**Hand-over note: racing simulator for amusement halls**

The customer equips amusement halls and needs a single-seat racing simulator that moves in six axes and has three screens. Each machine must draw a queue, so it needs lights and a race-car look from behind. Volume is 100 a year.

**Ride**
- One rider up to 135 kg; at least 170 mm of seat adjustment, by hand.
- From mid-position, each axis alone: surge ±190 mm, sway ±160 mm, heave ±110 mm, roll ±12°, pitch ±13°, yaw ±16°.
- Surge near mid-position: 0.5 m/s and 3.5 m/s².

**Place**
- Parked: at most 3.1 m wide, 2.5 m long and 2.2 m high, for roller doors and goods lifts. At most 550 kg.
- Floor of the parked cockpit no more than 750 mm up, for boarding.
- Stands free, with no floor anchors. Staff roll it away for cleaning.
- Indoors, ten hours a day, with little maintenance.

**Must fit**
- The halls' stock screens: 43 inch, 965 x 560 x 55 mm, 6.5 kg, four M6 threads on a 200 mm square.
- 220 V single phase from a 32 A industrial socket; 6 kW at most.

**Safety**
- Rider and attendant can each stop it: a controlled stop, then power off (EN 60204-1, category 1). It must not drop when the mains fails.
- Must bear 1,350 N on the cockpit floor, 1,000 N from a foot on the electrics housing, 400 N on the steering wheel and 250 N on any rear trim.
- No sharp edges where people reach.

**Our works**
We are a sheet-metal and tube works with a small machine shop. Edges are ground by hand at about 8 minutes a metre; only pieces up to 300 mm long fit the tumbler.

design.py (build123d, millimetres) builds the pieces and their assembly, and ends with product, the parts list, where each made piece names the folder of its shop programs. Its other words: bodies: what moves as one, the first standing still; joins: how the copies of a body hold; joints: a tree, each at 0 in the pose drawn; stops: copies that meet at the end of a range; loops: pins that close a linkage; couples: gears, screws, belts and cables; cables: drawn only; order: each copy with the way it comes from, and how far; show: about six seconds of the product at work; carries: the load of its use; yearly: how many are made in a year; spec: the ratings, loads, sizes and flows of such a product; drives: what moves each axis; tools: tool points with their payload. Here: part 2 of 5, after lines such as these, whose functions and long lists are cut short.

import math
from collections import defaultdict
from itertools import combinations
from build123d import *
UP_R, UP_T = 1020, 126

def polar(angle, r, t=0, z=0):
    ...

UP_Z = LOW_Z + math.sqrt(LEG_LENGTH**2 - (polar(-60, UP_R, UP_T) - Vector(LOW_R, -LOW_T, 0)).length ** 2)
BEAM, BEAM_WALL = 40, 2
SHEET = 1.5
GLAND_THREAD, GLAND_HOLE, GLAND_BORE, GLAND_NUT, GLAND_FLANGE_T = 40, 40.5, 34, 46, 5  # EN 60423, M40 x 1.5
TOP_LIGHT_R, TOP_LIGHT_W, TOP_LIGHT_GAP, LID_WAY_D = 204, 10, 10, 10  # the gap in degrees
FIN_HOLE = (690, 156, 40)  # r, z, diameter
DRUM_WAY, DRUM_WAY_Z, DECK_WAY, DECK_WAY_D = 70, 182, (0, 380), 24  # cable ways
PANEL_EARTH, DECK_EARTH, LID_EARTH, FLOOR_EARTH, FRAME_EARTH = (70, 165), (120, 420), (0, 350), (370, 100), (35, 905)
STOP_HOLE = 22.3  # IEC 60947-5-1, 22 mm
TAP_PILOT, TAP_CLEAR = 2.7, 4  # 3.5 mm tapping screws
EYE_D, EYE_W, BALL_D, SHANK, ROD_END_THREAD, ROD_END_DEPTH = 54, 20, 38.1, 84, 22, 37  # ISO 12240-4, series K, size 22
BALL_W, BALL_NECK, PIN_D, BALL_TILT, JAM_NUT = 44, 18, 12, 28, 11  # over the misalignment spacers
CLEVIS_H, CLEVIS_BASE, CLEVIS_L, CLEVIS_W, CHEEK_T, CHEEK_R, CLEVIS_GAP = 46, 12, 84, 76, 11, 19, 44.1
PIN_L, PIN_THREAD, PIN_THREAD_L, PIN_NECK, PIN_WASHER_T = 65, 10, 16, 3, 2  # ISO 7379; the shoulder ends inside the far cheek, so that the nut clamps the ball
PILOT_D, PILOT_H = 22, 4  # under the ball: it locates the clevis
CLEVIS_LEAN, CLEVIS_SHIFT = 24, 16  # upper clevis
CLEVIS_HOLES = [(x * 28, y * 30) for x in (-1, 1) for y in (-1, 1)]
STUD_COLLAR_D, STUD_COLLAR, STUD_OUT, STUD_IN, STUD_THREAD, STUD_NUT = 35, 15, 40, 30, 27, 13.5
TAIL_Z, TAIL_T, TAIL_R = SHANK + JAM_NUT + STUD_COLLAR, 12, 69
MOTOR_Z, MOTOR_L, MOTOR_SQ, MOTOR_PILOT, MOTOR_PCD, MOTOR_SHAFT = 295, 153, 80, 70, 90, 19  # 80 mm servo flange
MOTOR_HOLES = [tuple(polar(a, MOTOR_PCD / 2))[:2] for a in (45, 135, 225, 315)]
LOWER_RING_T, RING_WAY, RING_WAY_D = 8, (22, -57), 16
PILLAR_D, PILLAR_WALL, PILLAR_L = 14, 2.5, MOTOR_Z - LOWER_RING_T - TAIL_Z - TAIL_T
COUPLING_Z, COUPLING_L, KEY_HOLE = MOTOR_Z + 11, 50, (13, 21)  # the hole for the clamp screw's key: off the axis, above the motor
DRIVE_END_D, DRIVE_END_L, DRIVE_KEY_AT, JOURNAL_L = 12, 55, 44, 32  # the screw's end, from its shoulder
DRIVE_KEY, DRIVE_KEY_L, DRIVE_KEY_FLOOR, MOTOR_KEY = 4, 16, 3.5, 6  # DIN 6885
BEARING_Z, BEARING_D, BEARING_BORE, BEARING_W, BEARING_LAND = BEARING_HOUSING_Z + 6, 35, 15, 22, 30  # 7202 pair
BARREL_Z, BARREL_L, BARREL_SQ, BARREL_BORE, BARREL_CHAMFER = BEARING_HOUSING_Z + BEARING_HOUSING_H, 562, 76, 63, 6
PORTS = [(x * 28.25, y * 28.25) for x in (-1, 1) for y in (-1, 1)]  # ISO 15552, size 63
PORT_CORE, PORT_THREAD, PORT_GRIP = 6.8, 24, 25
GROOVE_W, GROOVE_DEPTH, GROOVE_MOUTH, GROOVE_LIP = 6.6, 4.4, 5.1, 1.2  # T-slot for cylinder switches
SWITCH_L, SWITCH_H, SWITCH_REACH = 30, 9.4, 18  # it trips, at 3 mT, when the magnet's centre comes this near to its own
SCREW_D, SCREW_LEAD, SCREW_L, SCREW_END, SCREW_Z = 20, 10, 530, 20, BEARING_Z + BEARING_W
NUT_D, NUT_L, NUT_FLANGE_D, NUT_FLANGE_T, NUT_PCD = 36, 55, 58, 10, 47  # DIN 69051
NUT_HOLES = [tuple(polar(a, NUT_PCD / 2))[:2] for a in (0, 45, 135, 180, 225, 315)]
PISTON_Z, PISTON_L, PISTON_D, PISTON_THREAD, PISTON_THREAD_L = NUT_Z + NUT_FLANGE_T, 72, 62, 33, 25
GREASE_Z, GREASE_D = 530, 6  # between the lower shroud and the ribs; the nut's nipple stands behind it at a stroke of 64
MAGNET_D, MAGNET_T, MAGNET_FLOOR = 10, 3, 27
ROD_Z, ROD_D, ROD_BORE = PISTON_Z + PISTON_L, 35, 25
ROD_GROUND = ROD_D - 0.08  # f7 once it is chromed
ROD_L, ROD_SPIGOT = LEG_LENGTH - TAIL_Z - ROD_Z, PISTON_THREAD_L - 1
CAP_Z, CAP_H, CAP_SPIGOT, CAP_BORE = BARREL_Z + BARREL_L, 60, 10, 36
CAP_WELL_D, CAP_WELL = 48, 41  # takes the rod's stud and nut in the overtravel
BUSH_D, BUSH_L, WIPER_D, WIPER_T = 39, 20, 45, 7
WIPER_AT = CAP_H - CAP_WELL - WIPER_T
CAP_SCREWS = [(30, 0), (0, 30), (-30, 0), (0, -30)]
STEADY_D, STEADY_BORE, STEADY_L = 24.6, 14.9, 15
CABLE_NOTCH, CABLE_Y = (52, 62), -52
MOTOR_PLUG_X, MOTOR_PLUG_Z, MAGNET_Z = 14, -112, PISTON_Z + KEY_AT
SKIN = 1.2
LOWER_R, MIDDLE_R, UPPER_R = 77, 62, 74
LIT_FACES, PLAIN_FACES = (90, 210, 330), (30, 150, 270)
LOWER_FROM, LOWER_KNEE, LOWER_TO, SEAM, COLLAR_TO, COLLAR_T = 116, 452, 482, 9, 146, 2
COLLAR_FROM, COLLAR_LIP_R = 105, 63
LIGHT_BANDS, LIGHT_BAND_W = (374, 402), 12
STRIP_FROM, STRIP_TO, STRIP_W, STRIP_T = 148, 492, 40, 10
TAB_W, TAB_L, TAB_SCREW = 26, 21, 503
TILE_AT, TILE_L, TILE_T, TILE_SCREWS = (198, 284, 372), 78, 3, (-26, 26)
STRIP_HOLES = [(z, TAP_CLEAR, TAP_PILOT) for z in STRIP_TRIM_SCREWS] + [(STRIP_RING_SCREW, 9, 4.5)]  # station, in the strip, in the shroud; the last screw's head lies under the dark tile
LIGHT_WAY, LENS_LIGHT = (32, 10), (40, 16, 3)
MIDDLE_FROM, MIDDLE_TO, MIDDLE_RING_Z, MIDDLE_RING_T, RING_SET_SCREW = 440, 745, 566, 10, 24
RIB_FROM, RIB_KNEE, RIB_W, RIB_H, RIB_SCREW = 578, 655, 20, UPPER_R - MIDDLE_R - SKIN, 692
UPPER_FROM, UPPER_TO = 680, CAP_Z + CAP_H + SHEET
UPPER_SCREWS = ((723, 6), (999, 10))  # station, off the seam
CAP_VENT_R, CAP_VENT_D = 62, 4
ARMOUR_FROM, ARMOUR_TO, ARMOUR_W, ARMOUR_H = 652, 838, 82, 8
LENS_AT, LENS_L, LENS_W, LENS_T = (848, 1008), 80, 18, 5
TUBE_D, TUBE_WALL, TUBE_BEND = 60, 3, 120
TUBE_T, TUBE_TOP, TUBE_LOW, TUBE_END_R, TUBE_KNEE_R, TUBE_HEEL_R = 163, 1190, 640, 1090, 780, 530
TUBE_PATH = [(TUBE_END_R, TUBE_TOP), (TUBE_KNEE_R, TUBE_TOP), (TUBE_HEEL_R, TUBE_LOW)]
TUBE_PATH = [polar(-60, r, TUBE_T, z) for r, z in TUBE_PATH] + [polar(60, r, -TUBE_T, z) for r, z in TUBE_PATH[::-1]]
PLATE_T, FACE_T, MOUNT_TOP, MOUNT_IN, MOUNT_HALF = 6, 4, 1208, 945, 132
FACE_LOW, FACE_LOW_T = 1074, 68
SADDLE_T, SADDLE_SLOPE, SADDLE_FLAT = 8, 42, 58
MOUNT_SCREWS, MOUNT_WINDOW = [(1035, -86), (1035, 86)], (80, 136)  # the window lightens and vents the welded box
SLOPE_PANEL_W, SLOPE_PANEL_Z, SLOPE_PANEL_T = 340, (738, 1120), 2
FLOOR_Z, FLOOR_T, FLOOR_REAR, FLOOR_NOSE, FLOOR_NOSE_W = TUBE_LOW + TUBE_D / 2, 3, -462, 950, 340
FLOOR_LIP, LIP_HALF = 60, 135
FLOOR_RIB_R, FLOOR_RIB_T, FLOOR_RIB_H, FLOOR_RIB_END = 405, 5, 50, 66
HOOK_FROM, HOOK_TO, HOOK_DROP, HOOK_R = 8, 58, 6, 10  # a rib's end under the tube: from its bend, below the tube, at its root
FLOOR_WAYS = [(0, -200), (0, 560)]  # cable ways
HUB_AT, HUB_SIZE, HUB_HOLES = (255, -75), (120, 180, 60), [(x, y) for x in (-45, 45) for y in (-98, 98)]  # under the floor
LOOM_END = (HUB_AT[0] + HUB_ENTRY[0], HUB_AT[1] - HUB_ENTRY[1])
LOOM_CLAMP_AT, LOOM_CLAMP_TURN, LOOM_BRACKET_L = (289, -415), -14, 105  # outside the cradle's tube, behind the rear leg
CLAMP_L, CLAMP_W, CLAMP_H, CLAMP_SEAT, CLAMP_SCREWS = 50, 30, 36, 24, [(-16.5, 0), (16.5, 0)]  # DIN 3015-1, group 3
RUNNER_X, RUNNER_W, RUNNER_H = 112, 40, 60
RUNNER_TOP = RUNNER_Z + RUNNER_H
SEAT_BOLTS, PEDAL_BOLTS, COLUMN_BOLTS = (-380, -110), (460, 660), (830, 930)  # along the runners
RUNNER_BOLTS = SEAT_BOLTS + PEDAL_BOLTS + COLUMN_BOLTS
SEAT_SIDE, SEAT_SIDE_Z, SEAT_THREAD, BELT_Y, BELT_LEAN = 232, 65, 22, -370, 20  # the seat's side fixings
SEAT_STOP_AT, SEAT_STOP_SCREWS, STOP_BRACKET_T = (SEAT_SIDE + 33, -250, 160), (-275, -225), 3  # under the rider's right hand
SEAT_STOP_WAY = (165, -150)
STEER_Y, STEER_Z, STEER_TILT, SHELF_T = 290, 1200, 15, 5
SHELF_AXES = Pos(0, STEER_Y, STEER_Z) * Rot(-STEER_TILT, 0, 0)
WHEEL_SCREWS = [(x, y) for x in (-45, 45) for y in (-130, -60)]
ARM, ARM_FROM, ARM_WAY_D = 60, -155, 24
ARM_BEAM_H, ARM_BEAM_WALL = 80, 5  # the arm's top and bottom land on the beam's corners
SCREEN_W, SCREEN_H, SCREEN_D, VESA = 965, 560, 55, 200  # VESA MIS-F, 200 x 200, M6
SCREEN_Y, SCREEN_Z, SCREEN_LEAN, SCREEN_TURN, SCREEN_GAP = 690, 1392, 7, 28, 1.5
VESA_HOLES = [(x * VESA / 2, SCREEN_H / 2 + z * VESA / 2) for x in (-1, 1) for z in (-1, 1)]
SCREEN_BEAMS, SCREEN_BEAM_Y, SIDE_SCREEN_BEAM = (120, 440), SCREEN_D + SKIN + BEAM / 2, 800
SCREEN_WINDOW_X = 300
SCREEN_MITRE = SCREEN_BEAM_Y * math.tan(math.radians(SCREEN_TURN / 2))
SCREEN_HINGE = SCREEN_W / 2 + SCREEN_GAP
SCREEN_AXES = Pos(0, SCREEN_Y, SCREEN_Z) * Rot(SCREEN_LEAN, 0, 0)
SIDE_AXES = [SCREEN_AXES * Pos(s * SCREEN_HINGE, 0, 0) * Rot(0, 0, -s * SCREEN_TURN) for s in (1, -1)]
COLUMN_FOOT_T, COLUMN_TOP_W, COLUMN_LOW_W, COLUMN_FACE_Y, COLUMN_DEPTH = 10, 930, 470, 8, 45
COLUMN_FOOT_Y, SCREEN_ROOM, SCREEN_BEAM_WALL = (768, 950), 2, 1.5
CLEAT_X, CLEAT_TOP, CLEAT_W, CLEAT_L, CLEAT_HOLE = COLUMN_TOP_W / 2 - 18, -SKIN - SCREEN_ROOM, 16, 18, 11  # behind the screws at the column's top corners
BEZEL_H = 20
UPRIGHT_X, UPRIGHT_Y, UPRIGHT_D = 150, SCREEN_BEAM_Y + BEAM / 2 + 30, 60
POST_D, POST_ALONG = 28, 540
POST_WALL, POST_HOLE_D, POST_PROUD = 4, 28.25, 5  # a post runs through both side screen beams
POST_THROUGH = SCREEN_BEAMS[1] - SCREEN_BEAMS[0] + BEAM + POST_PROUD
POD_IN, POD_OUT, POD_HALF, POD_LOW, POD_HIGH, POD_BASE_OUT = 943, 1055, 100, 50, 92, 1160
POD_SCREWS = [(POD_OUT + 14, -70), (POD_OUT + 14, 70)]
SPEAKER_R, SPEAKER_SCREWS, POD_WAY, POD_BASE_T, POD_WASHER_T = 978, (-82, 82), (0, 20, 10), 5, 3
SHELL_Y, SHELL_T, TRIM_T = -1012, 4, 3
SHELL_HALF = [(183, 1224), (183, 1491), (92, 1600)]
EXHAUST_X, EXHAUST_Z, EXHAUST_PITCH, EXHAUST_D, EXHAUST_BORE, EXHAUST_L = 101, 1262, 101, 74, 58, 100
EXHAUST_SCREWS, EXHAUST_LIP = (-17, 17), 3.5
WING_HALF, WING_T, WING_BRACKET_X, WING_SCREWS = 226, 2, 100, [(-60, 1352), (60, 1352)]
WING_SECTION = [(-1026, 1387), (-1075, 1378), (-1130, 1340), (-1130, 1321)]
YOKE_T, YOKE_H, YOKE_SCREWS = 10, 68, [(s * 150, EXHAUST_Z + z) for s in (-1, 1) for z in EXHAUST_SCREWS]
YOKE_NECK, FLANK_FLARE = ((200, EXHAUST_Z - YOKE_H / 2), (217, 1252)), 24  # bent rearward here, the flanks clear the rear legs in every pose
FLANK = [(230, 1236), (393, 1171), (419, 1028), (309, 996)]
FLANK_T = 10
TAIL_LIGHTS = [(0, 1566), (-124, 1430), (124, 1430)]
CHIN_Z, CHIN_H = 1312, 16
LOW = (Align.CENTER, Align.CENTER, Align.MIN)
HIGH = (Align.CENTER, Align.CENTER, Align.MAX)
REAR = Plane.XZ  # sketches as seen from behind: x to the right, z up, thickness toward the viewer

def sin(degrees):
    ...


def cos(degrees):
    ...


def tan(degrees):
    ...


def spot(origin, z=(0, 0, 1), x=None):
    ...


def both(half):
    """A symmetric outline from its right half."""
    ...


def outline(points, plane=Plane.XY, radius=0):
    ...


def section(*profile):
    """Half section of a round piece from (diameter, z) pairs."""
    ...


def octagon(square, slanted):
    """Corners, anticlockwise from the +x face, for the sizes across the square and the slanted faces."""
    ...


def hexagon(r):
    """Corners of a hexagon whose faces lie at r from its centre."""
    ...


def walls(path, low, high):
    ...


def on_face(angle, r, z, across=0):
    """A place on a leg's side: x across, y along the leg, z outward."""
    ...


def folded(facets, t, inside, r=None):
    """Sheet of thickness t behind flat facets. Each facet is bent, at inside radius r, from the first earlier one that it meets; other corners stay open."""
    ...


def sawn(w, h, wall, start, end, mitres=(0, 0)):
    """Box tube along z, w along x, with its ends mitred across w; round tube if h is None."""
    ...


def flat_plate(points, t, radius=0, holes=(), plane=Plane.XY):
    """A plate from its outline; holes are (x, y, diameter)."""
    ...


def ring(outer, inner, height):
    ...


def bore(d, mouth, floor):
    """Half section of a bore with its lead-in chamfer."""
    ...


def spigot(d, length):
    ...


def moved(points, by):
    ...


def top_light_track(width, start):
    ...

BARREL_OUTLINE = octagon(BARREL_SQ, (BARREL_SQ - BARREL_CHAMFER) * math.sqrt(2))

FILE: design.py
def make_rod():
    a = PISTON_THREAD
    with BuildPart() as rod:
        revolve(section((ROD_BORE, -ROD_SPIGOT), (a - 2, -ROD_SPIGOT), (a, 1 - ROD_SPIGOT), (a, -3), (a - 2.2, -3), (a - 2.2, 0), (ROD_GROUND, 0), (ROD_GROUND, ROD_L - 1.5), (ROD_GROUND - 1, ROD_L),
                        (STUD_THREAD, ROD_L), (STUD_THREAD, ROD_L - STUD_IN - 3), (ROD_BORE, ROD_L - STUD_IN - 3)), Axis.Z)
    return rod.part


def make_steady_bush():
    with BuildPart() as bush:
        revolve(section((STEADY_BORE, 0), (STEADY_D, 0), (STEADY_D, STEADY_L - 1), (STEADY_D - 2, STEADY_L), (STEADY_BORE, STEADY_L)), Axis.Z)
    return bush.part


def make_front_cap():
    with BuildPart() as cap:
        extrude(outline(BARREL_OUTLINE), amount=CAP_H)
        revolve(spigot(BARREL_BORE - 0.3, CAP_SPIGOT), Axis.Z)
        Hole(CAP_BORE / 2)
        revolve(bore(CAP_WELL_D, CAP_H, WIPER_AT + WIPER_T), Axis.Z, mode=Mode.SUBTRACT)
        revolve(bore(WIPER_D, WIPER_AT + WIPER_T, WIPER_AT), Axis.Z, mode=Mode.SUBTRACT)
        revolve(bore(BUSH_D, WIPER_AT, WIPER_AT - BUSH_L), Axis.Z, mode=Mode.SUBTRACT)
        with Locations((0, 0, CAP_H)):
            with Locations(*PORTS):
                CounterBoreHole(4.5, 7, CAP_H - PORT_GRIP)
            with Locations(*CAP_SCREWS):
                Hole(2, 10)  # tapped M4
    return cap.part


# ================================================================ shrouds, in the leg's axes
def segment(r, seam=0):
    """A third of a hexagon about its +y face; the seams lie so far off the middles of the next faces."""
    return [tuple(polar(30, r, seam + 0.15))[:2], *hexagon(r)[1:3], tuple(polar(150, r, seam - 0.15))[:2]]


def flaps(outer, root, inner, tip):
    """One from each face of a segment at the station root, in to a smaller segment at the station tip."""
    facets = []
    for a, b, c, d in zip(outer, outer[1:], inner[1:], inner):
        gap = (Vector(b) - Vector(a)).normalized() * 3
        facets.append([Vector(*a, root) + gap, Vector(*b, root) - gap, Vector(*c, tip) - gap, Vector(*d, tip) + gap])
    return facets


def make_lower_shroud():
    outer = segment(LOWER_R, SEAM)
    window = [tuple(polar(a, r, t))[:2] for a, t, radii in ((30, 0, (60, 200)), (150, 1 - STRIP_W / 2, (200, 60))) for r in radii]
    with BuildPart() as shroud:
        add(folded(walls(outer, LOWER_FROM, LOWER_KNEE) + flaps(outer, LOWER_KNEE, segment(MIDDLE_R + 2.5, SEAM), LOWER_TO), SKIN, (0, 0, 0)))
        for z in LIGHT_BANDS:
            extrude(outline(window, Plane.XY.offset(z)), amount=LIGHT_BAND_W / 2, both=True, mode=Mode.SUBTRACT)
        for z, _, d in STRIP_HOLES:
            with Locations(on_face(150, LOWER_R, z)):
                Hole(d / 2, SKIN)
        with Locations(*[on_face(150, LOWER_R, z) for z in TILE_AT[::2]]):
            Box(*LIGHT_WAY[::-1], 2 * SKIN, mode=Mode.SUBTRACT)  # behind the lit tiles
    return shroud.part


def make_shroud_collar():
    """Its lips turn in under the tail plate."""
    outer = segment(LOWER_R + COLLAR_T, SEAM)
    lips = flaps(outer, COLLAR_FROM, segment(COLLAR_LIP_R, SEAM), COLLAR_FROM)
    with BuildPart() as collar:
        add(folded(walls(outer, COLLAR_FROM, COLLAR_TO) + lips, COLLAR_T, (0, 0, 0), 2 * SKIN))
    return collar.part


def make_light_strip():
    half = [(STRIP_W / 2, STRIP_FROM), (STRIP_W / 2, LOWER_KNEE), (STRIP_W / 2 - 5, STRIP_TO)]
    holes = [(0, z, d) for z, d, _ in STRIP_HOLES] + [(0, at + z, 3) for at in TILE_AT[1:] for z in TILE_SCREWS]  # the last four tapped M3
    with BuildPart() as strip:
        add(flat_plate(both(half), STRIP_T, holes=holes))
        with BuildSketch():
            with Locations(*[(0, z) for z in TILE_AT[::2]]):
                RectangleRounded(STRIP_W / 2, LIGHT_WAY[0], 3)  # behind the lit tiles
        extrude(amount=STRIP_T, mode=Mode.SUBTRACT)
    return strip.part


def make_strip_tab():
    """It props the strip's tip on the middle shroud: x across the face, y along the leg, z outward."""
    high = LOWER_R - MIDDLE_R
    path = [(STRIP_TO + TAB_L, SKIN), (STRIP_TO, SKIN), (STRIP_TO, high), (STRIP_TO - TAB_L, high)]
    with BuildPart() as tab:
        add(folded([[(-TAB_W / 2, *a), (TAB_W / 2, *a), (TAB_W / 2, *b), (-TAB_W / 2, *b)] for a, b in zip(path, path[1:])], SKIN, (0, STRIP_TO, 0)))
        with Locations((0, TAB_SCREW, SKIN)):
            Hole(TAP_CLEAR / 2, SKIN)
    return tab.part


def tile(holes):
    return flat_plate(both([(STRIP_W / 2 - 1, -TILE_L / 2), (STRIP_W / 2 - 1, TILE_L / 2)]), TILE_T, 2, holes)


def make_lower_tile():
    return tile([(0, z, TAP_CLEAR) for z in TILE_SCREWS])


def make_upper_tile():
    return tile([(0, z, 3.4) for z in TILE_SCREWS])


def make_middle_ring():
    r = MIDDLE_R - SKIN
    with BuildPart() as plate:
        with BuildSketch():
            Polygon(*hexagon(r), align=None)
            fillet(vertices(), 3)
            RectangleRounded(BARREL_SQ + 0.8, BARREL_SQ + 0.8, 4, mode=Mode.SUBTRACT)
            RectangleRounded(28, BARREL_SQ + 14, 4, mode=Mode.SUBTRACT)  # leads of the switches and lights
        extrude(amount=MIDDLE_RING_T)
        with Locations(*[on_face(a, r, MIDDLE_RING_T / 2) for a in LIT_FACES + PLAIN_FACES]):
            Hole(2, 9)  # tapped M4
        with Locations(*[on_face(a, r, MIDDLE_RING_T / 2, RING_SET_SCREW) for a in (90, 270)]):
            Hole(2.5, r - BARREL_SQ / 2)  # tapped M5
    return plate.part


def make_middle_shroud():
    with BuildPart() as shroud:
        add(folded(walls(segment(MIDDLE_R, 2 * SEAM), MIDDLE_FROM, MIDDLE_TO), SKIN, (0, 0, 0)))
        with Locations(*[on_face(a, MIDDLE_R, MIDDLE_RING_Z) for a in (90, 150)]):
            Hole(2.25, SKIN)
        with Locations(*[on_face(a, MIDDLE_R, GREASE_Z) for a in (90, 150)]):
            Hole(GREASE_D / 2, SKIN)
        with Locations(on_face(90, MIDDLE_R, RIB_SCREW), on_face(150, MIDDLE_R, TAB_SCREW)):
            Hole(TAP_PILOT / 2, SKIN)
    return shroud.part


def make_rib():
    """x is outward from the middle shroud, y along the leg."""
    z, across = UPPER_SCREWS[0]
    with BuildPart() as rib:
        extrude(outline([(0, RIB_FROM), (2, RIB_FROM), (RIB_H, RIB_KNEE), (RIB_H, MIDDLE_TO), (0, MIDDLE_TO)]), amount=RIB_W)
        with Locations(spot((RIB_H, RIB_SCREW, RIB_W / 2), (1, 0, 0))):
            Hole(TAP_CLEAR / 2)
        with Locations(*[spot((RIB_H, z, RIB_W / 2 + s * across), (1, 0, 0)) for s in (-1, 1)]):
            Hole(TAP_PILOT / 2)
    return rib.part


def make_upper_shroud():
    with BuildPart() as shroud:
        add(folded(walls(segment(UPPER_R), UPPER_FROM, UPPER_TO), SKIN, (0, 0, 0)))
        with Locations(*[on_face(a, UPPER_R, UPPER_FROM) for a in (30, 150)]):
            Box(RIB_W + 2, 2 * (RIB_SCREW + 10 - UPPER_FROM), 2 * SKIN, mode=Mode.SUBTRACT)
        with Locations(*[on_face(90, UPPER_R, z) for z in LENS_AT]):
            Box(LENS_L - 20, LENS_W - 10, 2 * SKIN, mode=Mode.SUBTRACT)
        with Locations(*[on_face(a, UPPER_R, z, s * across) for a, s in ((30, 1), (150, -1)) for z, across in UPPER_SCREWS]):
            Hole(TAP_CLEAR / 2, SKIN)
    return shroud.part


def make_shroud_cap():
    r, (z, across) = UPPER_R - SKIN, UPPER_SCREWS[1]
    z -= UPPER_TO - SHEET
    tabs = [[polar(a, r, t, h) for t, h in both([(36, SHEET), (28, z - 9)])] for a in PLAIN_FACES]
    with BuildPart() as cap:
        add(folded([[(*p, SHEET) for p in hexagon(r)], *tabs], SHEET, (0, 0, z)))
        with Locations((0, 0, SHEET)):
            Hole(ROD_D / 2 + 2, SHEET)
            with Locations(*CAP_SCREWS):
                Hole(2.25, SHEET)
            with Locations(*[polar(a, CAP_VENT_R, s * across) for a in PLAIN_FACES for s in (-1, 1)]):
                Hole(CAP_VENT_D / 2, SHEET)
        with Locations(*[on_face(a, r, z, s * across) for a in PLAIN_FACES for s in (-1, 1)]):
            Hole(TAP_PILOT / 2, SHEET)
    return cap.part


def make_armour():
    """x across the face, y along the leg, z outward from the upper shroud."""
    x = ARMOUR_W / 2
    face = [(*p, ARMOUR_H) for p in both([(x - 16, ARMOUR_FROM), (x, ARMOUR_FROM + 20), (x, ARMOUR_TO)])]
    sides = [[(s * x, y, z) for y, z in ((UPPER_FROM, ARMOUR_H), (ARMOUR_TO, ARMOUR_H), (ARMOUR_TO, 0), (UPPER_FROM, 0))] for s in (-1, 1)]
    with BuildPart() as armour:
        add(folded([face, *sides], SKIN, (0, ARMOUR_TO, 0)))
    return armour.part


def make_lens():
    return flat_plate(both([(LENS_L / 2, -LENS_W / 2), (LENS_L / 2, LENS_W / 2)]), LENS_T, 1.5)


# ================================================================ cradle
def make_cradle_tube():
    """From one mount down, across and up to the next."""
    with BuildPart() as tube:
        with BuildLine() as path:
            FilletPolyline(*TUBE_PATH, radius=TUBE_BEND)
        with BuildSketch(Plane(TUBE_PATH[0], z_dir=TUBE_PATH[1] - TUBE_PATH[0])):
            Circle(TUBE_D / 2)
            Circle(TUBE_D / 2 - TUBE_WALL, mode=Mode.SUBTRACT)
        sweep(path=path.wire())
    return tube.part


SADDLE_OUT = Vector(0, sin(SADDLE_SLOPE), -cos(SADDLE_SLOPE))
SADDLE_UP = Vector(0, cos(SADDLE_SLOPE), sin(SADDLE_SLOPE))
SADDLE_SEAT = Vector(UP_R + CLEVIS_SHIFT, UP_T, UP_Z) - SADDLE_OUT * CLEVIS_H
SADDLE_KEEL = SADDLE_SEAT + SADDLE_UP * ((SADDLE_FLAT - SADDLE_SEAT.Y) / SADDLE_UP.Y)
SADDLE_TIP = SADDLE_SEAT + SADDLE_UP * ((Vector(0, TUBE_T, TUBE_TOP) - SADDLE_SEAT).dot(SADDLE_UP) - TUBE_D / 2)
SADDLE_SECTION = both([(SADDLE_KEEL.Y, SADDLE_KEEL.Z), (SADDLE_TIP.Y, SADDLE_TIP.Z)][::-1])


def upper_seat(side):
    """The upper clevis's place in a mount's axes: its cheeks lean inward with the leg."""
    out = Vector(0, side * SADDLE_OUT.Y, SADDLE_OUT.Z)
    return spot((SADDLE_SEAT.X, side * SADDLE_SEAT.Y, SADDLE_SEAT.Z), out, Vector(-1, 0, 0).cross(out))


def make_saddle():
    facets = [[(MOUNT_IN, *a), (TUBE_END_R, *a), (TUBE_END_R, *b), (MOUNT_IN, *b)] for a, b in zip(SADDLE_SECTION, SADDLE_SECTION[1:])]
    with BuildPart() as saddle:
        add(folded([facets[1], facets[0], facets[2]], SADDLE_T, (UP_R, 0, TUBE_TOP), 10))
        with Locations(*[upper_seat(s) * Pos(*p) for s in (-1, 1) for p in CLEVIS_HOLES]):
            Hole(4, SADDLE_T)  # tapped M8
        with Locations(*[upper_seat(s) * Pos(0, CLEVIS_SHIFT) for s in (-1, 1)]):
            Hole(PILOT_D / 2, SADDLE_T)  # H7
    return saddle.part


def make_mount_face():
    ear = TUBE_D / 2 + 1
    with BuildPart() as face:
        with BuildSketch(Plane.YZ):
            Polygon(*both([(FACE_LOW_T, FACE_LOW), (TUBE_T + 12, FACE_LOW + (TUBE_T + 12 - FACE_LOW_T) * tan(SADDLE_SLOPE)), (TUBE_T, MOUNT_TOP)]), align=None)
            fillet(vertices().group_by(Axis.Y)[0], 25)
            with Locations((TUBE_T, TUBE_TOP), (-TUBE_T, TUBE_TOP)):
                Circle(ear)
        extrude(amount=FACE_T)
    return face.part


def make_mount_back():
    half = [(SADDLE_KEEL.Y + 3, SADDLE_KEEL.Z - 2), (MOUNT_HALF, SADDLE_KEEL.Z - 2 + (MOUNT_HALF - SADDLE_KEEL.Y - 3) * tan(SADDLE_SLOPE)), (MOUNT_HALF, MOUNT_TOP)]
    return flat_plate(both(half), FACE_T, plane=Plane.YZ)


def make_mount_top():
    corners = [(MOUNT_IN, -MOUNT_HALF), (TUBE_END_R, -MOUNT_HALF), (TUBE_END_R, MOUNT_HALF), (MOUNT_IN, MOUNT_HALF)]
    with BuildPart() as top:
        add(flat_plate(corners, PLATE_T, holes=[(*p, 6) for p in MOUNT_SCREWS]))  # tapped M6
        with BuildSketch():
            with Locations((SADDLE_SEAT.X, 0)):
                RectangleRounded(*MOUNT_WINDOW, 6)
        extrude(amount=PLATE_T, mode=Mode.SUBTRACT)
    return top.part


TUBE_SLOPE = Vector(TUBE_KNEE_R - TUBE_HEEL_R, 0, TUBE_TOP - TUBE_LOW).normalized()


def make_slope_panel():
    length = (SLOPE_PANEL_Z[1] - SLOPE_PANEL_Z[0]) / TUBE_SLOPE.Z
    return flat_plate(both([(SLOPE_PANEL_W / 2, 0), (SLOPE_PANEL_W / 2, length)]), SLOPE_PANEL_T, 5)


def make_floor():
    ends = [p.rotate(Axis.Z, -30) for p in (TUBE_PATH[2] + Vector(10, 95, 0), TUBE_PATH[3] + Vector(10, -95, 0))]
    front = TUBE_PATH[3].X + 10
    half = [(LIP_HALF, FLOOR_REAR), (ends[0].X, ends[0].Y), (ends[1].X, ends[1].Y), (TUBE_PATH[3].Y - 95, front), (FLOOR_NOSE_W / 2, front + 50), (FLOOR_NOSE_W / 2, FLOOR_NOSE)]
    lip = [(x, FLOOR_REAR, z) for x, z in both([(LIP_HALF, FLOOR_T - FLOOR_LIP), (LIP_HALF, FLOOR_T)])]
    with BuildPart() as floor:
        add(folded([[(*p, FLOOR_T) for p in both(half)], lip], FLOOR_T, (0, 0, -9)))
        with Locations((0, 0, FLOOR_T)):
            with Locations(*[(s * RUNNER_X, y) for s in (-1, 1) for y in RUNNER_BOLTS]):
                Hole(4.5, FLOOR_T)
            with Locations(*FLOOR_WAYS):
                Hole(FIN_HOLE[2] / 2, FLOOR_T)
            with Locations(*moved(HUB_HOLES, HUB_AT)):
                Hole(2.25, FLOOR_T)
            with Locations(LOOM_END):
                Hole(GLAND_HOLE / 2, FLOOR_T)
            with Locations(SEAT_STOP_WAY):
                Hole(DECK_WAY_D / 2, FLOOR_T)
            with Locations(FLOOR_EARTH):
                Hole(3, FLOOR_T)
    return floor.part


def make_floor_rib():
    """Under the floor, from tube to tube; its ends are bent to meet them squarely, and hook under them.
    Each is welded on both sides along its whole cope, and round its tip. y = 0 is level with the tubes' centres."""
    r = TUBE_D / 2
    knee = (TUBE_PATH[2].X - FLOOR_RIB_R * sin(30) - FLOOR_RIB_END) / cos(30)
    end = lambda s, along, y: (s * (knee + along * cos(30)), y, along * sin(30))
    web = [(x, y, 0) for x, y in both([(knee, r - FLOOR_RIB_H), (knee, r)])]
    hook = [(HOOK_FROM, r - FLOOR_RIB_H), (FLOOR_RIB_END - r - HOOK_DROP, -r - HOOK_DROP), (HOOK_TO, -r - HOOK_DROP), (HOOK_TO, 0)]
    tip = [(0, r - FLOOR_RIB_H), *hook, (FLOOR_RIB_END - 15, 0), (FLOOR_RIB_END - 15, r), (0, r)]
    with BuildPart() as rib:
        add(folded([web, *[[end(s, *p) for p in tip] for s in (-1, 1)]], FLOOR_RIB_T, (0, 0, -100)))
        fillet([rib.edges().filter_by(Axis((0, 0, 0), (-s * sin(30), 0, cos(30)))).sort_by_distance(end(s, *hook[0]))[0] for s in (-1, 1)], HOOK_R)
        with Locations(*[spot(end(s, FLOOR_RIB_END, 0), (-s * sin(30), 0, cos(30))) for s in (-1, 1)]):
            Hole(r, FLOOR_RIB_T)
    return rib.part


def make_loom_bracket():
    """It reaches from the floor over the tube, and carries the loom's clamp about the origin."""
    x, y = CLAMP_L / 2 + 3, CLAMP_W / 2
    return flat_plate([(-LOOM_BRACKET_L, -y), (x, -y), (x, y), (-LOOM_BRACKET_L, 3 * y)], PLATE_T, 3, [(*p, 6) for p in CLAMP_SCREWS])  # tapped M6


RUNNER_FROM = FLOOR_REAR + 12


def make_runner():
    """Along z; x is up."""
    with BuildPart() as runner:
        add(sawn(RUNNER_H, RUNNER_W, BEAM_WALL, RUNNER_FROM, FLOOR_NOSE))
        with Locations(*[spot((0, 0, y), (1, 0, 0)) for y in RUNNER_BOLTS]):
            Hole(PILLAR_D / 2 + 0.1)
    return runner.part


def make_sleeve():
    return sawn(PILLAR_D, None, PILLAR_WALL, 0, RUNNER_H)


def make_slotted_plate():
    with BuildPart() as plate:
        with BuildSketch():
            Rectangle(2 * RUNNER_X + RUNNER_W + 20, RUNNER_H)
            with GridLocations(41, 0, 7, 1):
                SlotOverall(22, 8, mode=Mode.SUBTRACT)
        extrude(amount=TRIM_T)
    return plate.part


def make_stop_bracket():
    """On the seat's right side, in the seat's axes."""
    (x, y, top), t, half = SEAT_STOP_AT, STOP_BRACKET_T, 38
    path = [(SEAT_SIDE, SEAT_SIDE_Z - 15), (SEAT_SIDE, top), (x + 26, top)]
    with BuildPart() as bracket:
        add(folded([[(a[0], y - half, a[1]), (a[0], y + half, a[1]), (b[0], y + half, b[1]), (b[0], y - half, b[1])] for a, b in zip(path, path[1:])], t, (x, y, 0)))
        fillet(bracket.edges().filter_by(Axis.Z).group_by(Axis.X)[-1], 15)
        with Locations(SEAT_STOP_AT):
            Hole(STOP_HOLE / 2, t)
        with Locations(*[spot((SEAT_SIDE + t, at, SEAT_SIDE_Z), (1, 0, 0)) for at in SEAT_STOP_SCREWS]):
            Hole(4.5, t)
    return bracket.part


# ================================================================ screen frame
COLUMN_FOOT_TOP = RUNNER_TOP + COLUMN_FOOT_T


def column_z(y):
    """Where the foot plate's top lies in the screens' axes, at depth y."""
    return (COLUMN_FOOT_TOP - SCREEN_Z - y * sin(SCREEN_LEAN)) / cos(SCREEN_LEAN)

def make_column_foot():
    half = [(COLUMN_LOW_W / 2 + 5, COLUMN_FOOT_Y[0]), (COLUMN_LOW_W / 2 + 5, COLUMN_FOOT_Y[0] + 70), (UPRIGHT_X + 28, COLUMN_BOLTS[0] + 50), (UPRIGHT_X + 28, COLUMN_FOOT_Y[1])]
    bolts = [(s * RUNNER_X, y, 8) for s in (-1, 1) for y in COLUMN_BOLTS]  # tapped M8
    return flat_plate(both(half), COLUMN_FOOT_T, 8, [*bolts, (*FRAME_EARTH, 6)])


def make_upright():
    return sawn(UPRIGHT_D, BEAM, BEAM_WALL, column_z(UPRIGHT_Y), SCREEN_BEAMS[1] + BEAM / 2, (-SCREEN_LEAN, 0))


ARM_ANGLE = STEER_TILT + SCREEN_LEAN
ARM_AXES = SHELF_AXES * spot((0, 0, -ARM / 2), (0, 1, 0), (0, 0, 1))
ARM_ORIGIN = (SCREEN_AXES.inverse() * ARM_AXES).position
ARM_ROOT_Y = UPRIGHT_Y - BEAM / 2
ARM_TO = (ARM_ROOT_Y - ARM_ORIGIN.Y) / cos(ARM_ANGLE)


def arm_z(y):
    """Where the steering arm's centre line lies in the screens' axes, at depth y."""
    return ARM_ORIGIN.Z - (y - ARM_ORIGIN.Y) * tan(ARM_ANGLE)


ARM_WAY_Z = arm_z(COLUMN_FACE_Y) + ARM


def make_steering_arm():  # it reaches back over the pedals and leaves the footwell free
    return sawn(ARM, ARM, BEAM_WALL, ARM_FROM, ARM_TO, (0, -ARM_ANGLE))


def make_arm_beam():
    return sawn(ARM_BEAM_H, BEAM, ARM_BEAM_WALL, BEAM / 2 - UPRIGHT_X, UPRIGHT_X - BEAM / 2)


def make_steering_shelf():
    return flat_plate(both([(70, ARM_FROM - 5), (70, -20)]), SHELF_T, 12, [(*p, 6.6) for p in WHEEL_SCREWS])


def make_column():
    y, back, low, top = COLUMN_FACE_Y, COLUMN_FACE_Y + COLUMN_DEPTH, column_z(COLUMN_FACE_Y), CLEAT_TOP
    half = [(COLUMN_LOW_W / 2, low), (COLUMN_TOP_W / 2, top)]
    edge = [Vector(x, y, z) for x, z in half]
    edge = [edge[0] + (edge[1] - edge[0]) * 0.003, edge[1] - (edge[1] - edge[0]) * 0.003]
    sides = [[(s * p.X, d, p.Z) for p, d in ((edge[0], y), (edge[1], y), (edge[1], back), (edge[0], back))] for s in (-1, 1)]
    with BuildPart() as column:
        add(folded([[(x, y, z) for x, z in both(half)], *sides], SKIN, (0, back, low / 2)))
        with BuildSketch(REAR.offset(-y)):
            with Locations((0, arm_z(y))):
                RectangleRounded(ARM + 4, ARM / cos(ARM_ANGLE) + 5, 4)  # for the steering arm
            with Locations((0, ARM_WAY_Z)):
                Circle(ARM_WAY_D / 2)  # for its leads
            with Locations(*[(s * CLEAT_X, top - CLEAT_HOLE) for s in (-1, 1)]):
                Circle(TAP_CLEAR / 2)
        extrude(amount=-SKIN, mode=Mode.SUBTRACT)
    return column.part


def make_column_cleat():
    """It hangs under the centre tray at z = 0, and the column is screwed to it at y = 0."""
    path, x = [(0, -CLEAT_L), (0, 0), (CLEAT_L, 0)], CLEAT_W / 2
    with BuildPart() as cleat:
        add(folded([[(-x, *a), (x, *a), (x, *b), (-x, *b)] for a, b in zip(path, path[1:])], SKIN, (0, CLEAT_L, -CLEAT_L)))
        with Locations(spot((0, 0, -CLEAT_HOLE), (0, -1, 0))):
            Hole(TAP_PILOT / 2, SKIN)
    return cleat.part


def screen_tray(lip, end):
    """A screen's back pan, in the screen's axes; end closes its +x side."""
    x, y, low, top = SCREEN_W / 2, SCREEN_D + SKIN, -SKIN - SCREEN_ROOM, SCREEN_H + SKIN + SCREEN_ROOM
    right = x + SKIN + SCREEN_ROOM if end else x
    facets = [[(-x, y, low), (right, y, low), (right, y, top), (-x, y, top)]]
    facets += [[(-x, y, z), (right, y, z), (right, lip, z), (-x + (lip < 0) * 15, lip, z)] for z in (low, top)]
    facets += [[(right, y, low), (right, y, top), (right, lip, top), (right, lip, low)]] * end
    with BuildPart() as tray:
        add(folded(facets, SKIN, (0, 0, SCREEN_H / 2)))
        with BuildSketch(REAR.offset(-y)):
            with Locations(*VESA_HOLES):
                Circle(3.3)
            with Locations((-SCREEN_WINDOW_X, SCREEN_H / 2), (SCREEN_WINDOW_X, SCREEN_H / 2)):
                RectangleRounded(260, 240, 20)  # plugs and cooling
        extrude(amount=SKIN, mode=Mode.SUBTRACT)
    return tray.part


def make_centre_tray():
    return screen_tray(2, False)


def make_side_tray():
    return screen_tray(-22, True)


def make_screen_bezel():
    """It stands on a side tray's ledge, before the screen's lower edge."""
    return flat_plate(both([(SCREEN_W / 2, 0), (SCREEN_W / 2, BEZEL_H)]), TRIM_T, 1)


def make_centre_beam():
    half = SCREEN_HINGE + SCREEN_MITRE
    return sawn(BEAM, BEAM, SCREEN_BEAM_WALL, -half, half, (-SCREEN_TURN / 2, SCREEN_TURN / 2))


def make_side_screen_beam():
    with BuildPart() as beam:
        add(sawn(BEAM, BEAM, SCREEN_BEAM_WALL, -SCREEN_MITRE, SIDE_SCREEN_BEAM, (-SCREEN_TURN / 2, 0)))
        with Locations(spot((0, 0, POST_ALONG), (0, 1, 0))):
            Hole(POST_HOLE_D / 2)
    return beam.part


POD_BASE_TOP = MOUNT_TOP + POD_BASE_T
POST_ENTRY = (SIDE_AXES[0] * Pos(POST_ALONG, SCREEN_BEAM_Y, SCREEN_BEAMS[0] - BEAM / 2)).position


def make_post():
    """Welded all round to both walls of both beams."""
    return sawn(POST_D, None, POST_WALL, (POD_BASE_TOP - POST_ENTRY.Z) / cos(SCREEN_LEAN), POST_THROUGH, (-SCREEN_LEAN, 0))


def make_pod_base():
    """Its wide holes take up the play between two weldments."""
    half = [(POD_HALF + 2, POD_IN - 2), (POD_HALF + 2, POD_OUT + 30), (72, POD_BASE_OUT)]
    holes = [(*p, 10) for p in MOUNT_SCREWS] + [(*p, 4) for p in POD_SCREWS] + [(SPEAKER_R, t, 4) for t in SPEAKER_SCREWS]
    return flat_plate([(r, t) for t, r in both(half)], POD_BASE_T, 6, holes)


POD_SLOPE = math.degrees(math.atan2(POD_HIGH - POD_LOW, POD_OUT - POD_IN))
POD_LID = spot(((POD_IN + POD_OUT) / 2, 0, (POD_LOW + POD_HIGH) / 2), (-sin(POD_SLOPE), 0, cos(POD_SLOPE)), (0, -1, 0))


def make_pod():
    edge = [(POD_OUT + 24, SKIN), (POD_OUT, SKIN), (POD_OUT, POD_HIGH), (POD_IN, POD_LOW), (POD_IN, 0)]
    strip = [[(a[0], -POD_HALF, a[1]), (a[0], POD_HALF, a[1]), (b[0], POD_HALF, b[1]), (b[0], -POD_HALF, b[1])] for a, b in zip(edge, edge[1:])]
    sides = [[(r, s * POD_HALF, z) for r, z in ((POD_IN, 0), (POD_IN, POD_LOW), (POD_OUT, POD_HIGH), (POD_OUT, SKIN))] for s in (-1, 1)]
    with BuildPart() as pod:
        add(folded([strip[2], strip[3], strip[1], strip[0], *sides], SKIN, (POD_IN + 50, 0, 0)))
        with BuildSketch(Plane(POD_LID)):
            RectangleRounded(170, 96, 18)
            RectangleRounded(154, 80, 10, mode=Mode.SUBTRACT)
            Rectangle(12, 100, mode=Mode.SUBTRACT)
            Rectangle(180, 12, mode=Mode.SUBTRACT)
            with GridLocations(0, 14, 1, 4):
                SlotOverall(110, 6)
        extrude(amount=-SKIN, mode=Mode.SUBTRACT)
        with BuildSketch(Plane.YZ.offset(POD_IN)):
            with Locations((0, POD_LOW / 2 - 2)), GridLocations(15, 0, 9, 1):
                SlotOverall(18, 6, rotation=90)
        extrude(amount=SKIN, mode=Mode.SUBTRACT)
        with BuildSketch(REAR):
            with Locations((POD_IN + 60, 34)):
                Polygon((26, 0), (0, 15), (-26, 0), (0, -15), align=None)
        extrude(amount=POD_HALF, both=True, mode=Mode.SUBTRACT)
        with Locations(*[(*p, SKIN) for p in POD_SCREWS]):
            Hole(2.25, SKIN)
        with Locations(spot((POD_OUT, *POD_WAY[:2]), (1, 0, 0))):
            Hole(POD_WAY[2] / 2, SKIN)
    return pod.part


def make_pod_lens():
    return flat_plate(both([(90, -52), (90, 52)]), TRIM_T, 8)


# ================================================================ rear trim, drawn as seen from behind
SHELL_REAR = SHELL_Y - SHELL_T
YOKE_REAR = SHELL_REAR - YOKE_T
EXHAUST_HOLES = [(s * EXHAUST_X, EXHAUST_Z + z) for s in (-1, 1) for z in EXHAUST_SCREWS]
CROWN, CROWN_SCREWS = both([(56, 1556), (86, 1593)]), [(-27, 1580), (27, 1580)]
VISOR, VISOR_SCREWS = [(62, 1443), (88, 1392), (112, 1392), (122, 1417), (171, 1417), (171, 1443)], [(100, 1430), (148, 1430)]


def make_back_shell():
    foot = MOUNT_HALF - 4
    face = [(x, SHELL_REAR, z) for x, z in both([(foot, MOUNT_TOP + SHELL_T), (foot, SHELL_HALF[0][1]), *SHELL_HALF])]
    flange = [(x, y, MOUNT_TOP + SHELL_T) for x, y in both([(foot, SHELL_REAR), (foot, 8 - TUBE_END_R)])]
    with BuildPart() as shell:
        add(folded([face, flange], SHELL_T, (0, 0, TUBE_TOP)))
        with Locations(*[(t, -r, MOUNT_TOP + SHELL_T) for r, t in MOUNT_SCREWS]):
            Hole(3.3, SHELL_T)
        with BuildSketch(REAR.offset(-SHELL_Y)):
            with Locations(*CROWN_SCREWS, *[(s * x, z) for s in (-1, 1) for x, z in VISOR_SCREWS]):
                Circle(2)  # tapped M4
            with Locations(*WING_SCREWS, *YOKE_SCREWS):
                Circle(3.3)
            with Locations(*TAIL_LIGHTS):
                SlotOverall(*LIGHT_WAY)  # behind the lenses
        extrude(amount=SHELL_T, mode=Mode.SUBTRACT)
    return shell.part


def make_crown_lens():
    return flat_plate(CROWN, TRIM_T, holes=[(*p, 4.5) for p in CROWN_SCREWS])


def make_visor_lens():
    return flat_plate(VISOR, TRIM_T, holes=[(*p, 4.5) for p in VISOR_SCREWS])


def make_centre_plate():
    return flat_plate(both([(91, 1463), (91, 1495), (53, 1539)]), TRIM_T)


def make_brow_plate():
    return flat_plate([(108, 1463), (172, 1463), (172, 1488), (90, 1590), (60, 1553), (108, 1501)], TRIM_T)


def make_cheek_plate():
    return flat_plate([(10, 1378), (83, 1378), (53, 1443), (10, 1443)], TRIM_T)


def make_jaw_plate():
    return flat_plate([(106, CHIN_Z), (171, CHIN_Z), (171, 1408), (128, 1408), (106, 1342)], TRIM_T)


def make_chin_plate():
    return flat_plate([(10, CHIN_Z), (86, CHIN_Z), (86, CHIN_Z + CHIN_H), (10, CHIN_Z + CHIN_H)], TRIM_T)


def make_exhaust():
    with BuildPart() as tip:
        revolve(section((EXHAUST_BORE, 0), (EXHAUST_D, 0), (EXHAUST_D, EXHAUST_L), (EXHAUST_BORE, EXHAUST_L)), Axis.Z)
        fillet(tip.edges().filter_by(GeomType.CIRCLE).group_by(Axis.Z)[-1], EXHAUST_LIP)
    return tip.part


def make_exhaust_plate():
    with BuildPart() as plate:
        with BuildSketch():
            SlotCenterToCenter(EXHAUST_PITCH, EXHAUST_D + 4)
            with Locations(*[(0, z) for z in EXHAUST_SCREWS]):
                Circle(2.75, mode=Mode.SUBTRACT)
        extrude(amount=TRIM_T)
    return plate.part


def make_wing():
    facets = [[(-WING_HALF, *a), (WING_HALF, *a), (WING_HALF, *b), (-WING_HALF, *b)] for a, b in zip(WING_SECTION, WING_SECTION[1:])]
    with BuildPart() as wing:
        add(folded(facets, WING_T, (0, SHELL_Y, MOUNT_TOP)))
    return wing.part


def make_wing_end():
    return flat_plate([(-1015, 1324), (-1120, 1312), (-1138, 1312), (-1138, 1418), (-1120, 1418), (-1015, 1400)], TRIM_T, 3, plane=Plane.YZ)


def make_wing_bracket():
    (y0, z0), (y1, z1) = WING_SECTION[:2]
    slope, x, front = (z0 - z1) / (y0 - y1), WING_BRACKET_X, SHELL_REAR
    under = lambda y: z1 + slope * (y - y1) - WING_T * math.hypot(1, slope)
    web = [(front, 1304), (front - 22, 1304), (y1 + 8, under(y1 + 8) - 22), (y1 + 8, under(y1 + 8)), (y0 - 4, under(y0 - 4)), (front, 1374)]
    back = [(a, front, z) for a, z in both([(x - 12, CHIN_Z + CHIN_H + 3), (x - 12, 1304), (x, 1304), (x, 1374)])]
    with BuildPart() as bracket:
        add(folded([back, *[[(s * x, *p) for p in web] for s in (-1, 1)]], TRIM_T, (0, y1, 1350)))
        with Locations(*[spot((a, front, z), (0, 1, 0)) for a, z in WING_SCREWS]):
            Hole(3.3, TRIM_T)
    return bracket.part


def flared(side):
    """A flank's place on the yoke's rear face: turned about the bend at the neck."""
    (x0, z0), (x1, z1) = YOKE_NECK
    neck = spot((side * x0, z0, 0), (0, 0, 1), (z1 - z0, side * (x0 - x1), 0))
    return neck * Rot(0, -side * FLANK_FLARE, 0) * neck.inverse()


def make_flank_yoke():
    """One plate behind the exhausts carries them and both flanks; z = 0 is its rear face."""
    (x0, z0), corner, low, (x3, z3) = FLANK
    bar = [(*p, 0) for p in both([*YOKE_NECK, (190, EXHAUST_Z + 10), (190, EXHAUST_Z + YOKE_H / 2)])]
    arm = [YOKE_NECK[0], (x3 - 8, z3 + 6), (low[0] - 8, low[1] + 4), (corner[0] - 6, corner[1] - 4), (x0 + 6, z0 - 2), YOKE_NECK[1]]
    arms = [[(flared(s) * Pos(s * x, z)).position for x, z in arm] for s in (-1, 1)]
    with BuildPart() as yoke:
        add(folded([bar, *arms], YOKE_T, (0, EXHAUST_Z, -YOKE_T)))
        fillet([yoke.edges().sort_by_distance(flared(s) * Pos(s * x, z, -YOKE_T / 2) * Vertex())[0] for s in (-1, 1) for x, z in arm[1:4]], 6)
        with Locations(*YOKE_SCREWS):
            Hole(3, YOKE_T)  # tapped M6
        with Locations(*EXHAUST_HOLES):
            Hole(2.5, YOKE_T)  # tapped M5
    return yoke.part


def make_flank():
    return flat_plate(FLANK, FLANK_T, 2)


def make_flank_overlay():
    return flat_plate([(246, 1227), (295, 1207), (330, 1107), (348, 1094), (359, 1036), (313, 1026)], TRIM_T)


def make_flank_hem():
    return flat_plate([(304, 1020), (384, 1038), (383, 1077), (408, 1084), (417, 1030), (311, 999)], TRIM_T)


# ================================================================ bought parts
HEXAGON = {3: 5.5, 4: 7, 5: 8, 6: 10, 8: 13, 10: 16, 16: 24, 22: 32, 27: 41}
SOCKET = {3: 2.5, 4: 3, 5: 4, 6: 5, 8: 6}
CAP_HEAD = {3: 5.5, 4: 7, 5: 8.5, 6: 10, 8: 13}
BUTTON_HEAD = {3: 5.7, 4: 7.6, 5: 9.5, 6: 10.5}
TAPPING_HEAD = {3.5: (6.6, 2.9), 5.5: (10.4, 4.5)}


def screw(d, length, head, socket):
    with BuildPart() as part:
        revolve(section((0, -length), (d - 1, -length), (d, 0.5 - length), (d, 0), *head, (0, head[-1][1])), Axis.Z)
        with BuildSketch(Plane.XY.offset(head[-1][1])):
            RegularPolygon(socket / 2, 6, major_radius=False)
        extrude(amount=-0.55 * head[-1][1], mode=Mode.SUBTRACT)
    return part.part


def make_cap_screw(d, length):
    return screw(d, length, [(CAP_HEAD[d], 0), (CAP_HEAD[d], d)], SOCKET[d])


def make_button_screw(d, length):
    return screw(d, length, [(BUTTON_HEAD[d], 0), (BUTTON_HEAD[d], 0.15 * d), (0.55 * BUTTON_HEAD[d], 0.55 * d)], 0.6 * d)


def make_shoulder_screw():
    """z = 0 is the shoulder's end."""
    d, m, end = PIN_D - 0.04, PIN_THREAD, -PIN_THREAD_L
    with BuildPart() as part:
        revolve(section((0, end), (m - 2, end), (m, end + 1), (m, -PIN_NECK), (7.9, -PIN_NECK), (7.9, 0), (d - 0.6, 0), (d, 0.3), (d, PIN_L), (18, PIN_L), (18, PIN_L + 8), (0, PIN_L + 8)), Axis.Z)
        with BuildSketch(Plane.XY.offset(PIN_L + 8)):
            RegularPolygon(3, 6, major_radius=False)
        extrude(amount=-4.9, mode=Mode.SUBTRACT)
    return part.part


def make_tapping_screw(d, length):
    head, high = TAPPING_HEAD[d]
    with BuildPart() as part:
        revolve(section((0, -length), (0.2 * d, -length), (d, 0.8 * d - length), (d, 0), (head, 0), (head, 0.55 * high), (0.68 * head, high), (0, high)), Axis.Z)
        with Locations((0, 0, high)), PolarLocations(0, 2, 0, 180):
            Box(0.5 * head, 0.1 * head, 0.5 * high, align=HIGH, mode=Mode.SUBTRACT)
    return part.part


def make_set_screw(d, length):
    with BuildPart() as part:
        Cylinder(d / 2, length, align=HIGH)
        with BuildSketch():
            RegularPolygon(d / 4, 6, major_radius=False)
        extrude(amount=-0.6 * d, mode=Mode.SUBTRACT)
    return part.part


def make_nut(d, height, across=None):
    with BuildPart() as nut:
        with BuildSketch():
            RegularPolygon((across or HEXAGON[d]) / 2, 6, major_radius=False)
            Circle(d / 2, mode=Mode.SUBTRACT)
        extrude(amount=height)
    return nut.part


def make_rod_end():
    """The ball's centre is the origin, its bore runs along y, the shank points to -z."""
    with BuildPart() as eye:
        with Locations(Rot(90, 0, 0)):
            Cylinder(EYE_D / 2, EYE_W)
        chamfer(eye.edges().filter_by(GeomType.CIRCLE), 2)
        revolve(section((0, -SHANK), (30, -SHANK), (30, -38), (EYE_W - 1, -23), (0, -23)), Axis.Z)
        with BuildSketch(Plane.XY.offset(-SHANK)):
            RegularPolygon(16, 6, major_radius=False)
        extrude(amount=12)
        with Locations((0, 0, -SHANK)):
            Cylinder(ROD_END_THREAD / 2, ROD_END_DEPTH, align=LOW, mode=Mode.SUBTRACT)
        Sphere(BALL_D / 2 + 0.04, rotation=(90, 0, 0), mode=Mode.SUBTRACT)
    return eye.part


def make_rod_end_ball():  # in one with its two misalignment spacers
    with BuildPart() as ball:
        with Locations(Rot(90, 0, 0)):
            Sphere(BALL_D / 2)
            Cylinder(BALL_NECK / 2, BALL_W)
            Hole(PIN_D / 2 + 0.02)
    return ball.part


def make_motor():
    """The flange's face is z = 0, the body below it."""
    with BuildPart() as motor:
        with BuildSketch():
            RectangleRounded(MOTOR_SQ, MOTOR_SQ, 5)
            with Locations(*MOTOR_HOLES):
                Circle(3.3, mode=Mode.SUBTRACT)
        extrude(amount=-8)
        extrude(outline(octagon(MOTOR_SQ, MOTOR_SQ - 2)), amount=-MOTOR_L)
        Cylinder(MOTOR_PILOT / 2 - 0.02, 3, align=LOW)
        with Locations(*[(s * MOTOR_PLUG_X, -MOTOR_SQ / 2, MOTOR_PLUG_Z) for s in (-1, 1)]):
            Box(20, 44, 34)  # plugs: power with brake, encoder
        with Locations((0, 0, 3)):
            Hole(MOTOR_SHAFT / 2 + 0.05, 3 + 130)
        with Locations((0, 0, -66)):
            Cylinder(20.5, 101, mode=Mode.SUBTRACT)
    return motor.part


def make_motor_rotor():
    with BuildPart() as rotor:
        revolve(section((0, -129.95), (MOTOR_SHAFT, -129.95), (MOTOR_SHAFT, -116.45), (40, -116.45), (40, -15.55), (MOTOR_SHAFT, -15.55), (MOTOR_SHAFT, 34), (MOTOR_SHAFT - 2, 35), (0, 35)), Axis.Z)
        with Locations(on_face(180, MOTOR_SHAFT / 2 - 3.5, 22)):
            Box(MOTOR_KEY, 20, MOTOR_KEY, align=LOW)  # its key
    return rotor.part


def make_coupling():  # its two hubs and the spider in one
    with BuildPart() as coupling:
        revolve(section((MOTOR_SHAFT, 0), (40, 0), (40, 18), (39, 18), (39, 32), (40, 32), (40, COUPLING_L), (DRIVE_END_D, COUPLING_L), (DRIVE_END_D, 26), (MOTOR_SHAFT, 26)), Axis.Z)
        for key, r, z in ((MOTOR_KEY, MOTOR_SHAFT / 2 + 2.8, 11), (DRIVE_KEY, DRIVE_END_D / 2 + 1.8, COUPLING_L - 11)):
            with Locations(on_face(180, 0, z)):
                Box(key + 0.02, 22, r, align=LOW, mode=Mode.SUBTRACT)
        for z in (KEY_HOLE[1] + MOTOR_Z - COUPLING_Z, COUPLING_L - 10):
            with Locations(spot((KEY_HOLE[0] + 1.5, 20, z), (0, 1, 0))):
                Hole(3.5, 14)  # clamp screws
        with Locations((0, 0, 0), (0, 0, COUPLING_L - 17)):
            Box(20, 1.5, 17, align=(Align.MIN, Align.CENTER, Align.MIN), mode=Mode.SUBTRACT)
    return coupling.part


def make_ball_screw():
    """The shoulder that seats on the bearings is z = 0."""
    journal, drive, top = JOURNAL_L, DRIVE_END_L, SCREW_L + SCREW_END
    with BuildPart() as part:
        revolve(section((0, -drive), (DRIVE_END_D - 1, -drive), (DRIVE_END_D, 0.5 - drive), (DRIVE_END_D, -journal), (BEARING_BORE, -journal), (BEARING_BORE, 0), (SCREW_D, 0), (SCREW_D, SCREW_L), (BEARING_BORE, SCREW_L),
                        (BEARING_BORE, SCREW_L + STEADY_L), (14.3, SCREW_L + STEADY_L), (14.3, SCREW_L + STEADY_L + 1.1), (BEARING_BORE, SCREW_L + STEADY_L + 1.1), (BEARING_BORE, top), (0, top)), Axis.Z)
        with Locations(on_face(180, DRIVE_KEY_FLOOR, -DRIVE_KEY_AT)):
            add(make_drive_key(), mode=Mode.SUBTRACT)
    return part.part


def make_drive_key():
    with BuildPart() as key:
        with BuildSketch():
            SlotOverall(DRIVE_KEY_L, DRIVE_KEY, rotation=90)
        extrude(amount=DRIVE_KEY)
    return key.part


def make_wiper():
    """Its lip is drawn as it is sold, tighter than the rod."""
    with BuildPart() as wiper:
        revolve(section((ROD_D + 1, 0), (WIPER_D, 0), (WIPER_D + 0.3, 1), (WIPER_D + 0.3, WIPER_T), (ROD_D - 1, WIPER_T), (ROD_D + 1, WIPER_T - 3)), Axis.Z)
    return wiper.part


def make_ball_nut():
    with BuildPart() as nut:
        Cylinder(NUT_FLANGE_D / 2, NUT_FLANGE_T, align=LOW)
        Box(NUT_FLANGE_D, 44, NUT_FLANGE_T, align=LOW, mode=Mode.INTERSECT)
        Cylinder(NUT_D / 2 - 0.01, NUT_L, align=LOW)
        Hole(SCREW_D / 2 + 0.1)
        with Locations(*[(*p, NUT_FLANGE_T) for p in NUT_HOLES]):
            Hole(3.3, NUT_FLANGE_T)
        with Locations(on_face(90, 22, NUT_FLANGE_T / 2)):
            Hole(2.5, 3)  # flush grease nipple
    return nut.part


def make_bearing_inner():
    with BuildPart() as inner:
        revolve(section((BEARING_BORE, 0), (22, 0), (22, 8), (26, 8), (26, 14), (22, 14), (22, BEARING_W), (BEARING_BORE, BEARING_W)), Axis.Z)
    return inner.part


def make_bearing_outer():
    with BuildPart() as outer:
        revolve(section((24.5, 0), (BEARING_D, 0), (BEARING_D, BEARING_W), (24.5, BEARING_W), (22.06, BEARING_W - 2), (22.06, 14.03), (26.06, 14.03), (26.06, 7.97), (22.06, 7.97), (22.06, 2)), Axis.Z)
    return outer.part


def make_lock_nut():
    with BuildPart() as nut:
        revolve(section((BEARING_BORE, 0), (21, 0), (25, 2), (25, 8), (BEARING_BORE, 8)), Axis.Z)
        with PolarLocations(12.5, 4):
            Box(4, 4, 16, mode=Mode.SUBTRACT)
    return nut.part


def make_circlip():
    with BuildPart() as clip:
        add(ring(19, 14.3, 1))
        with Locations((8, 0, 0)):
            Box(6, 3, 1, align=LOW, mode=Mode.SUBTRACT)
    return clip.part


def make_grommet(hole, inner, panel):
    lip = (hole - inner) / 3
    with BuildPart() as grommet:
        revolve(section((inner, -lip), (hole + 2 * lip, -lip), (hole + 2.5 * lip, 0), (hole, 0), (hole, panel), (hole + 2.5 * lip, panel), (hole + 2 * lip, panel + lip), (inner, panel + lip)), Axis.Z)
    return grommet.part


def make_cable_bush():
    """A collar on one side of the plate, a barb with its lead-in on the other."""
    d, t = RING_WAY_D, LOWER_RING_T
    with BuildPart() as bush:
        revolve(section((10, -2), (d + 5, -2), (d + 5, 0), (d, 0), (d, t), (d + 1, t), (d - 1, t + 3), (10, t + 3)), Axis.Z)
    return bush.part


def make_cable_clamp():
    """It slides into the tail plate's notch, a lip on either face, and squeezes the three cables."""
    with BuildPart() as clamp:
        for lip, z, height in ((0, 0, TAIL_T), (3, -2, 2), (3, TAIL_T, 2)):
            with BuildSketch(Plane.XY.offset(z)):
                with Locations((0, -TAIL_R)):
                    RectangleRounded(*[size + 2 * lip for size in CABLE_NOTCH], 10 + lip)
                Polygon(*hexagon(TAIL_R), align=None, mode=Mode.INTERSECT)
            extrude(amount=height)
        for x, d in ((MOTOR_PLUG_X, 10), (-MOTOR_PLUG_X, 8), (0, 6)):
            with Locations((x, CABLE_Y)):
                Hole(d / 2 - 0.35)
    return clamp.part


def make_stud(d, length):
    with BuildPart() as stud:
        revolve(section((0, 0), (d, 0), (d, length - 0.6), (d - 1.2, length), (0, length)), Axis.Z)
    return stud.part


def make_mains_plug():
    """IEC 60309, 2P+E, 32 A; the cord enters at z = 0."""
    with BuildPart() as plug:
        revolve(section((0, 0), (28, 0), (34, 30), (54, 40), (60, 100), (66, 100), (66, 112), (57, 112), (57, 158), (52, 158), (52, 114), (0, 114)), Axis.Z)
        with Locations((0, 0, 114)), PolarLocations(12.5, 3):
            Cylinder(3, 42, align=LOW)
    return plug.part


def make_earth_tag():
    with BuildPart() as tag:
        add(ring(12, 6.4, 1))
        with Locations((-12, 0, 0)):
            Box(14, 6, 1, align=LOW)
            with Locations((-2, 0, 0)):
                Box(10, 6, 6, align=LOW)
    return tag.part


def make_block(w, d, h):
    with BuildPart() as block:
        Box(w, d, h, align=LOW)
    return block.part


def make_magnet():
    with BuildPart() as magnet:
        Cylinder(MAGNET_D / 2, MAGNET_T, align=LOW)
    return magnet.part


def make_limit_switch():
    """z = 0 is the slot's floor, from which its set screw jacks it against the lips."""
    lift = 0.3
    with BuildPart() as switch:
        Cylinder(1.25, lift, align=LOW)
        with Locations((0, 0, lift)):
            Box(GROOVE_W - 0.4, SWITCH_L, GROOVE_DEPTH - GROOVE_LIP - lift, align=LOW)
            Box(GROOVE_MOUTH - 0.3, SWITCH_L, SWITCH_H - lift, align=LOW)
    return switch.part


def make_lens_light():
    """Its rim is stuck over a light way at z = 0, and it shines through toward +z."""
    with BuildPart() as light:
        Box(*LENS_LIGHT, align=HIGH)
        Box(20, 7, 1, align=LOW)
    return light.part


def make_top_light():
    with BuildPart() as light:
        extrude(top_light_track(TOP_LIGHT_W, TOP_LIGHT_GAP), amount=TRIM_T - 0.5)
    return light.part
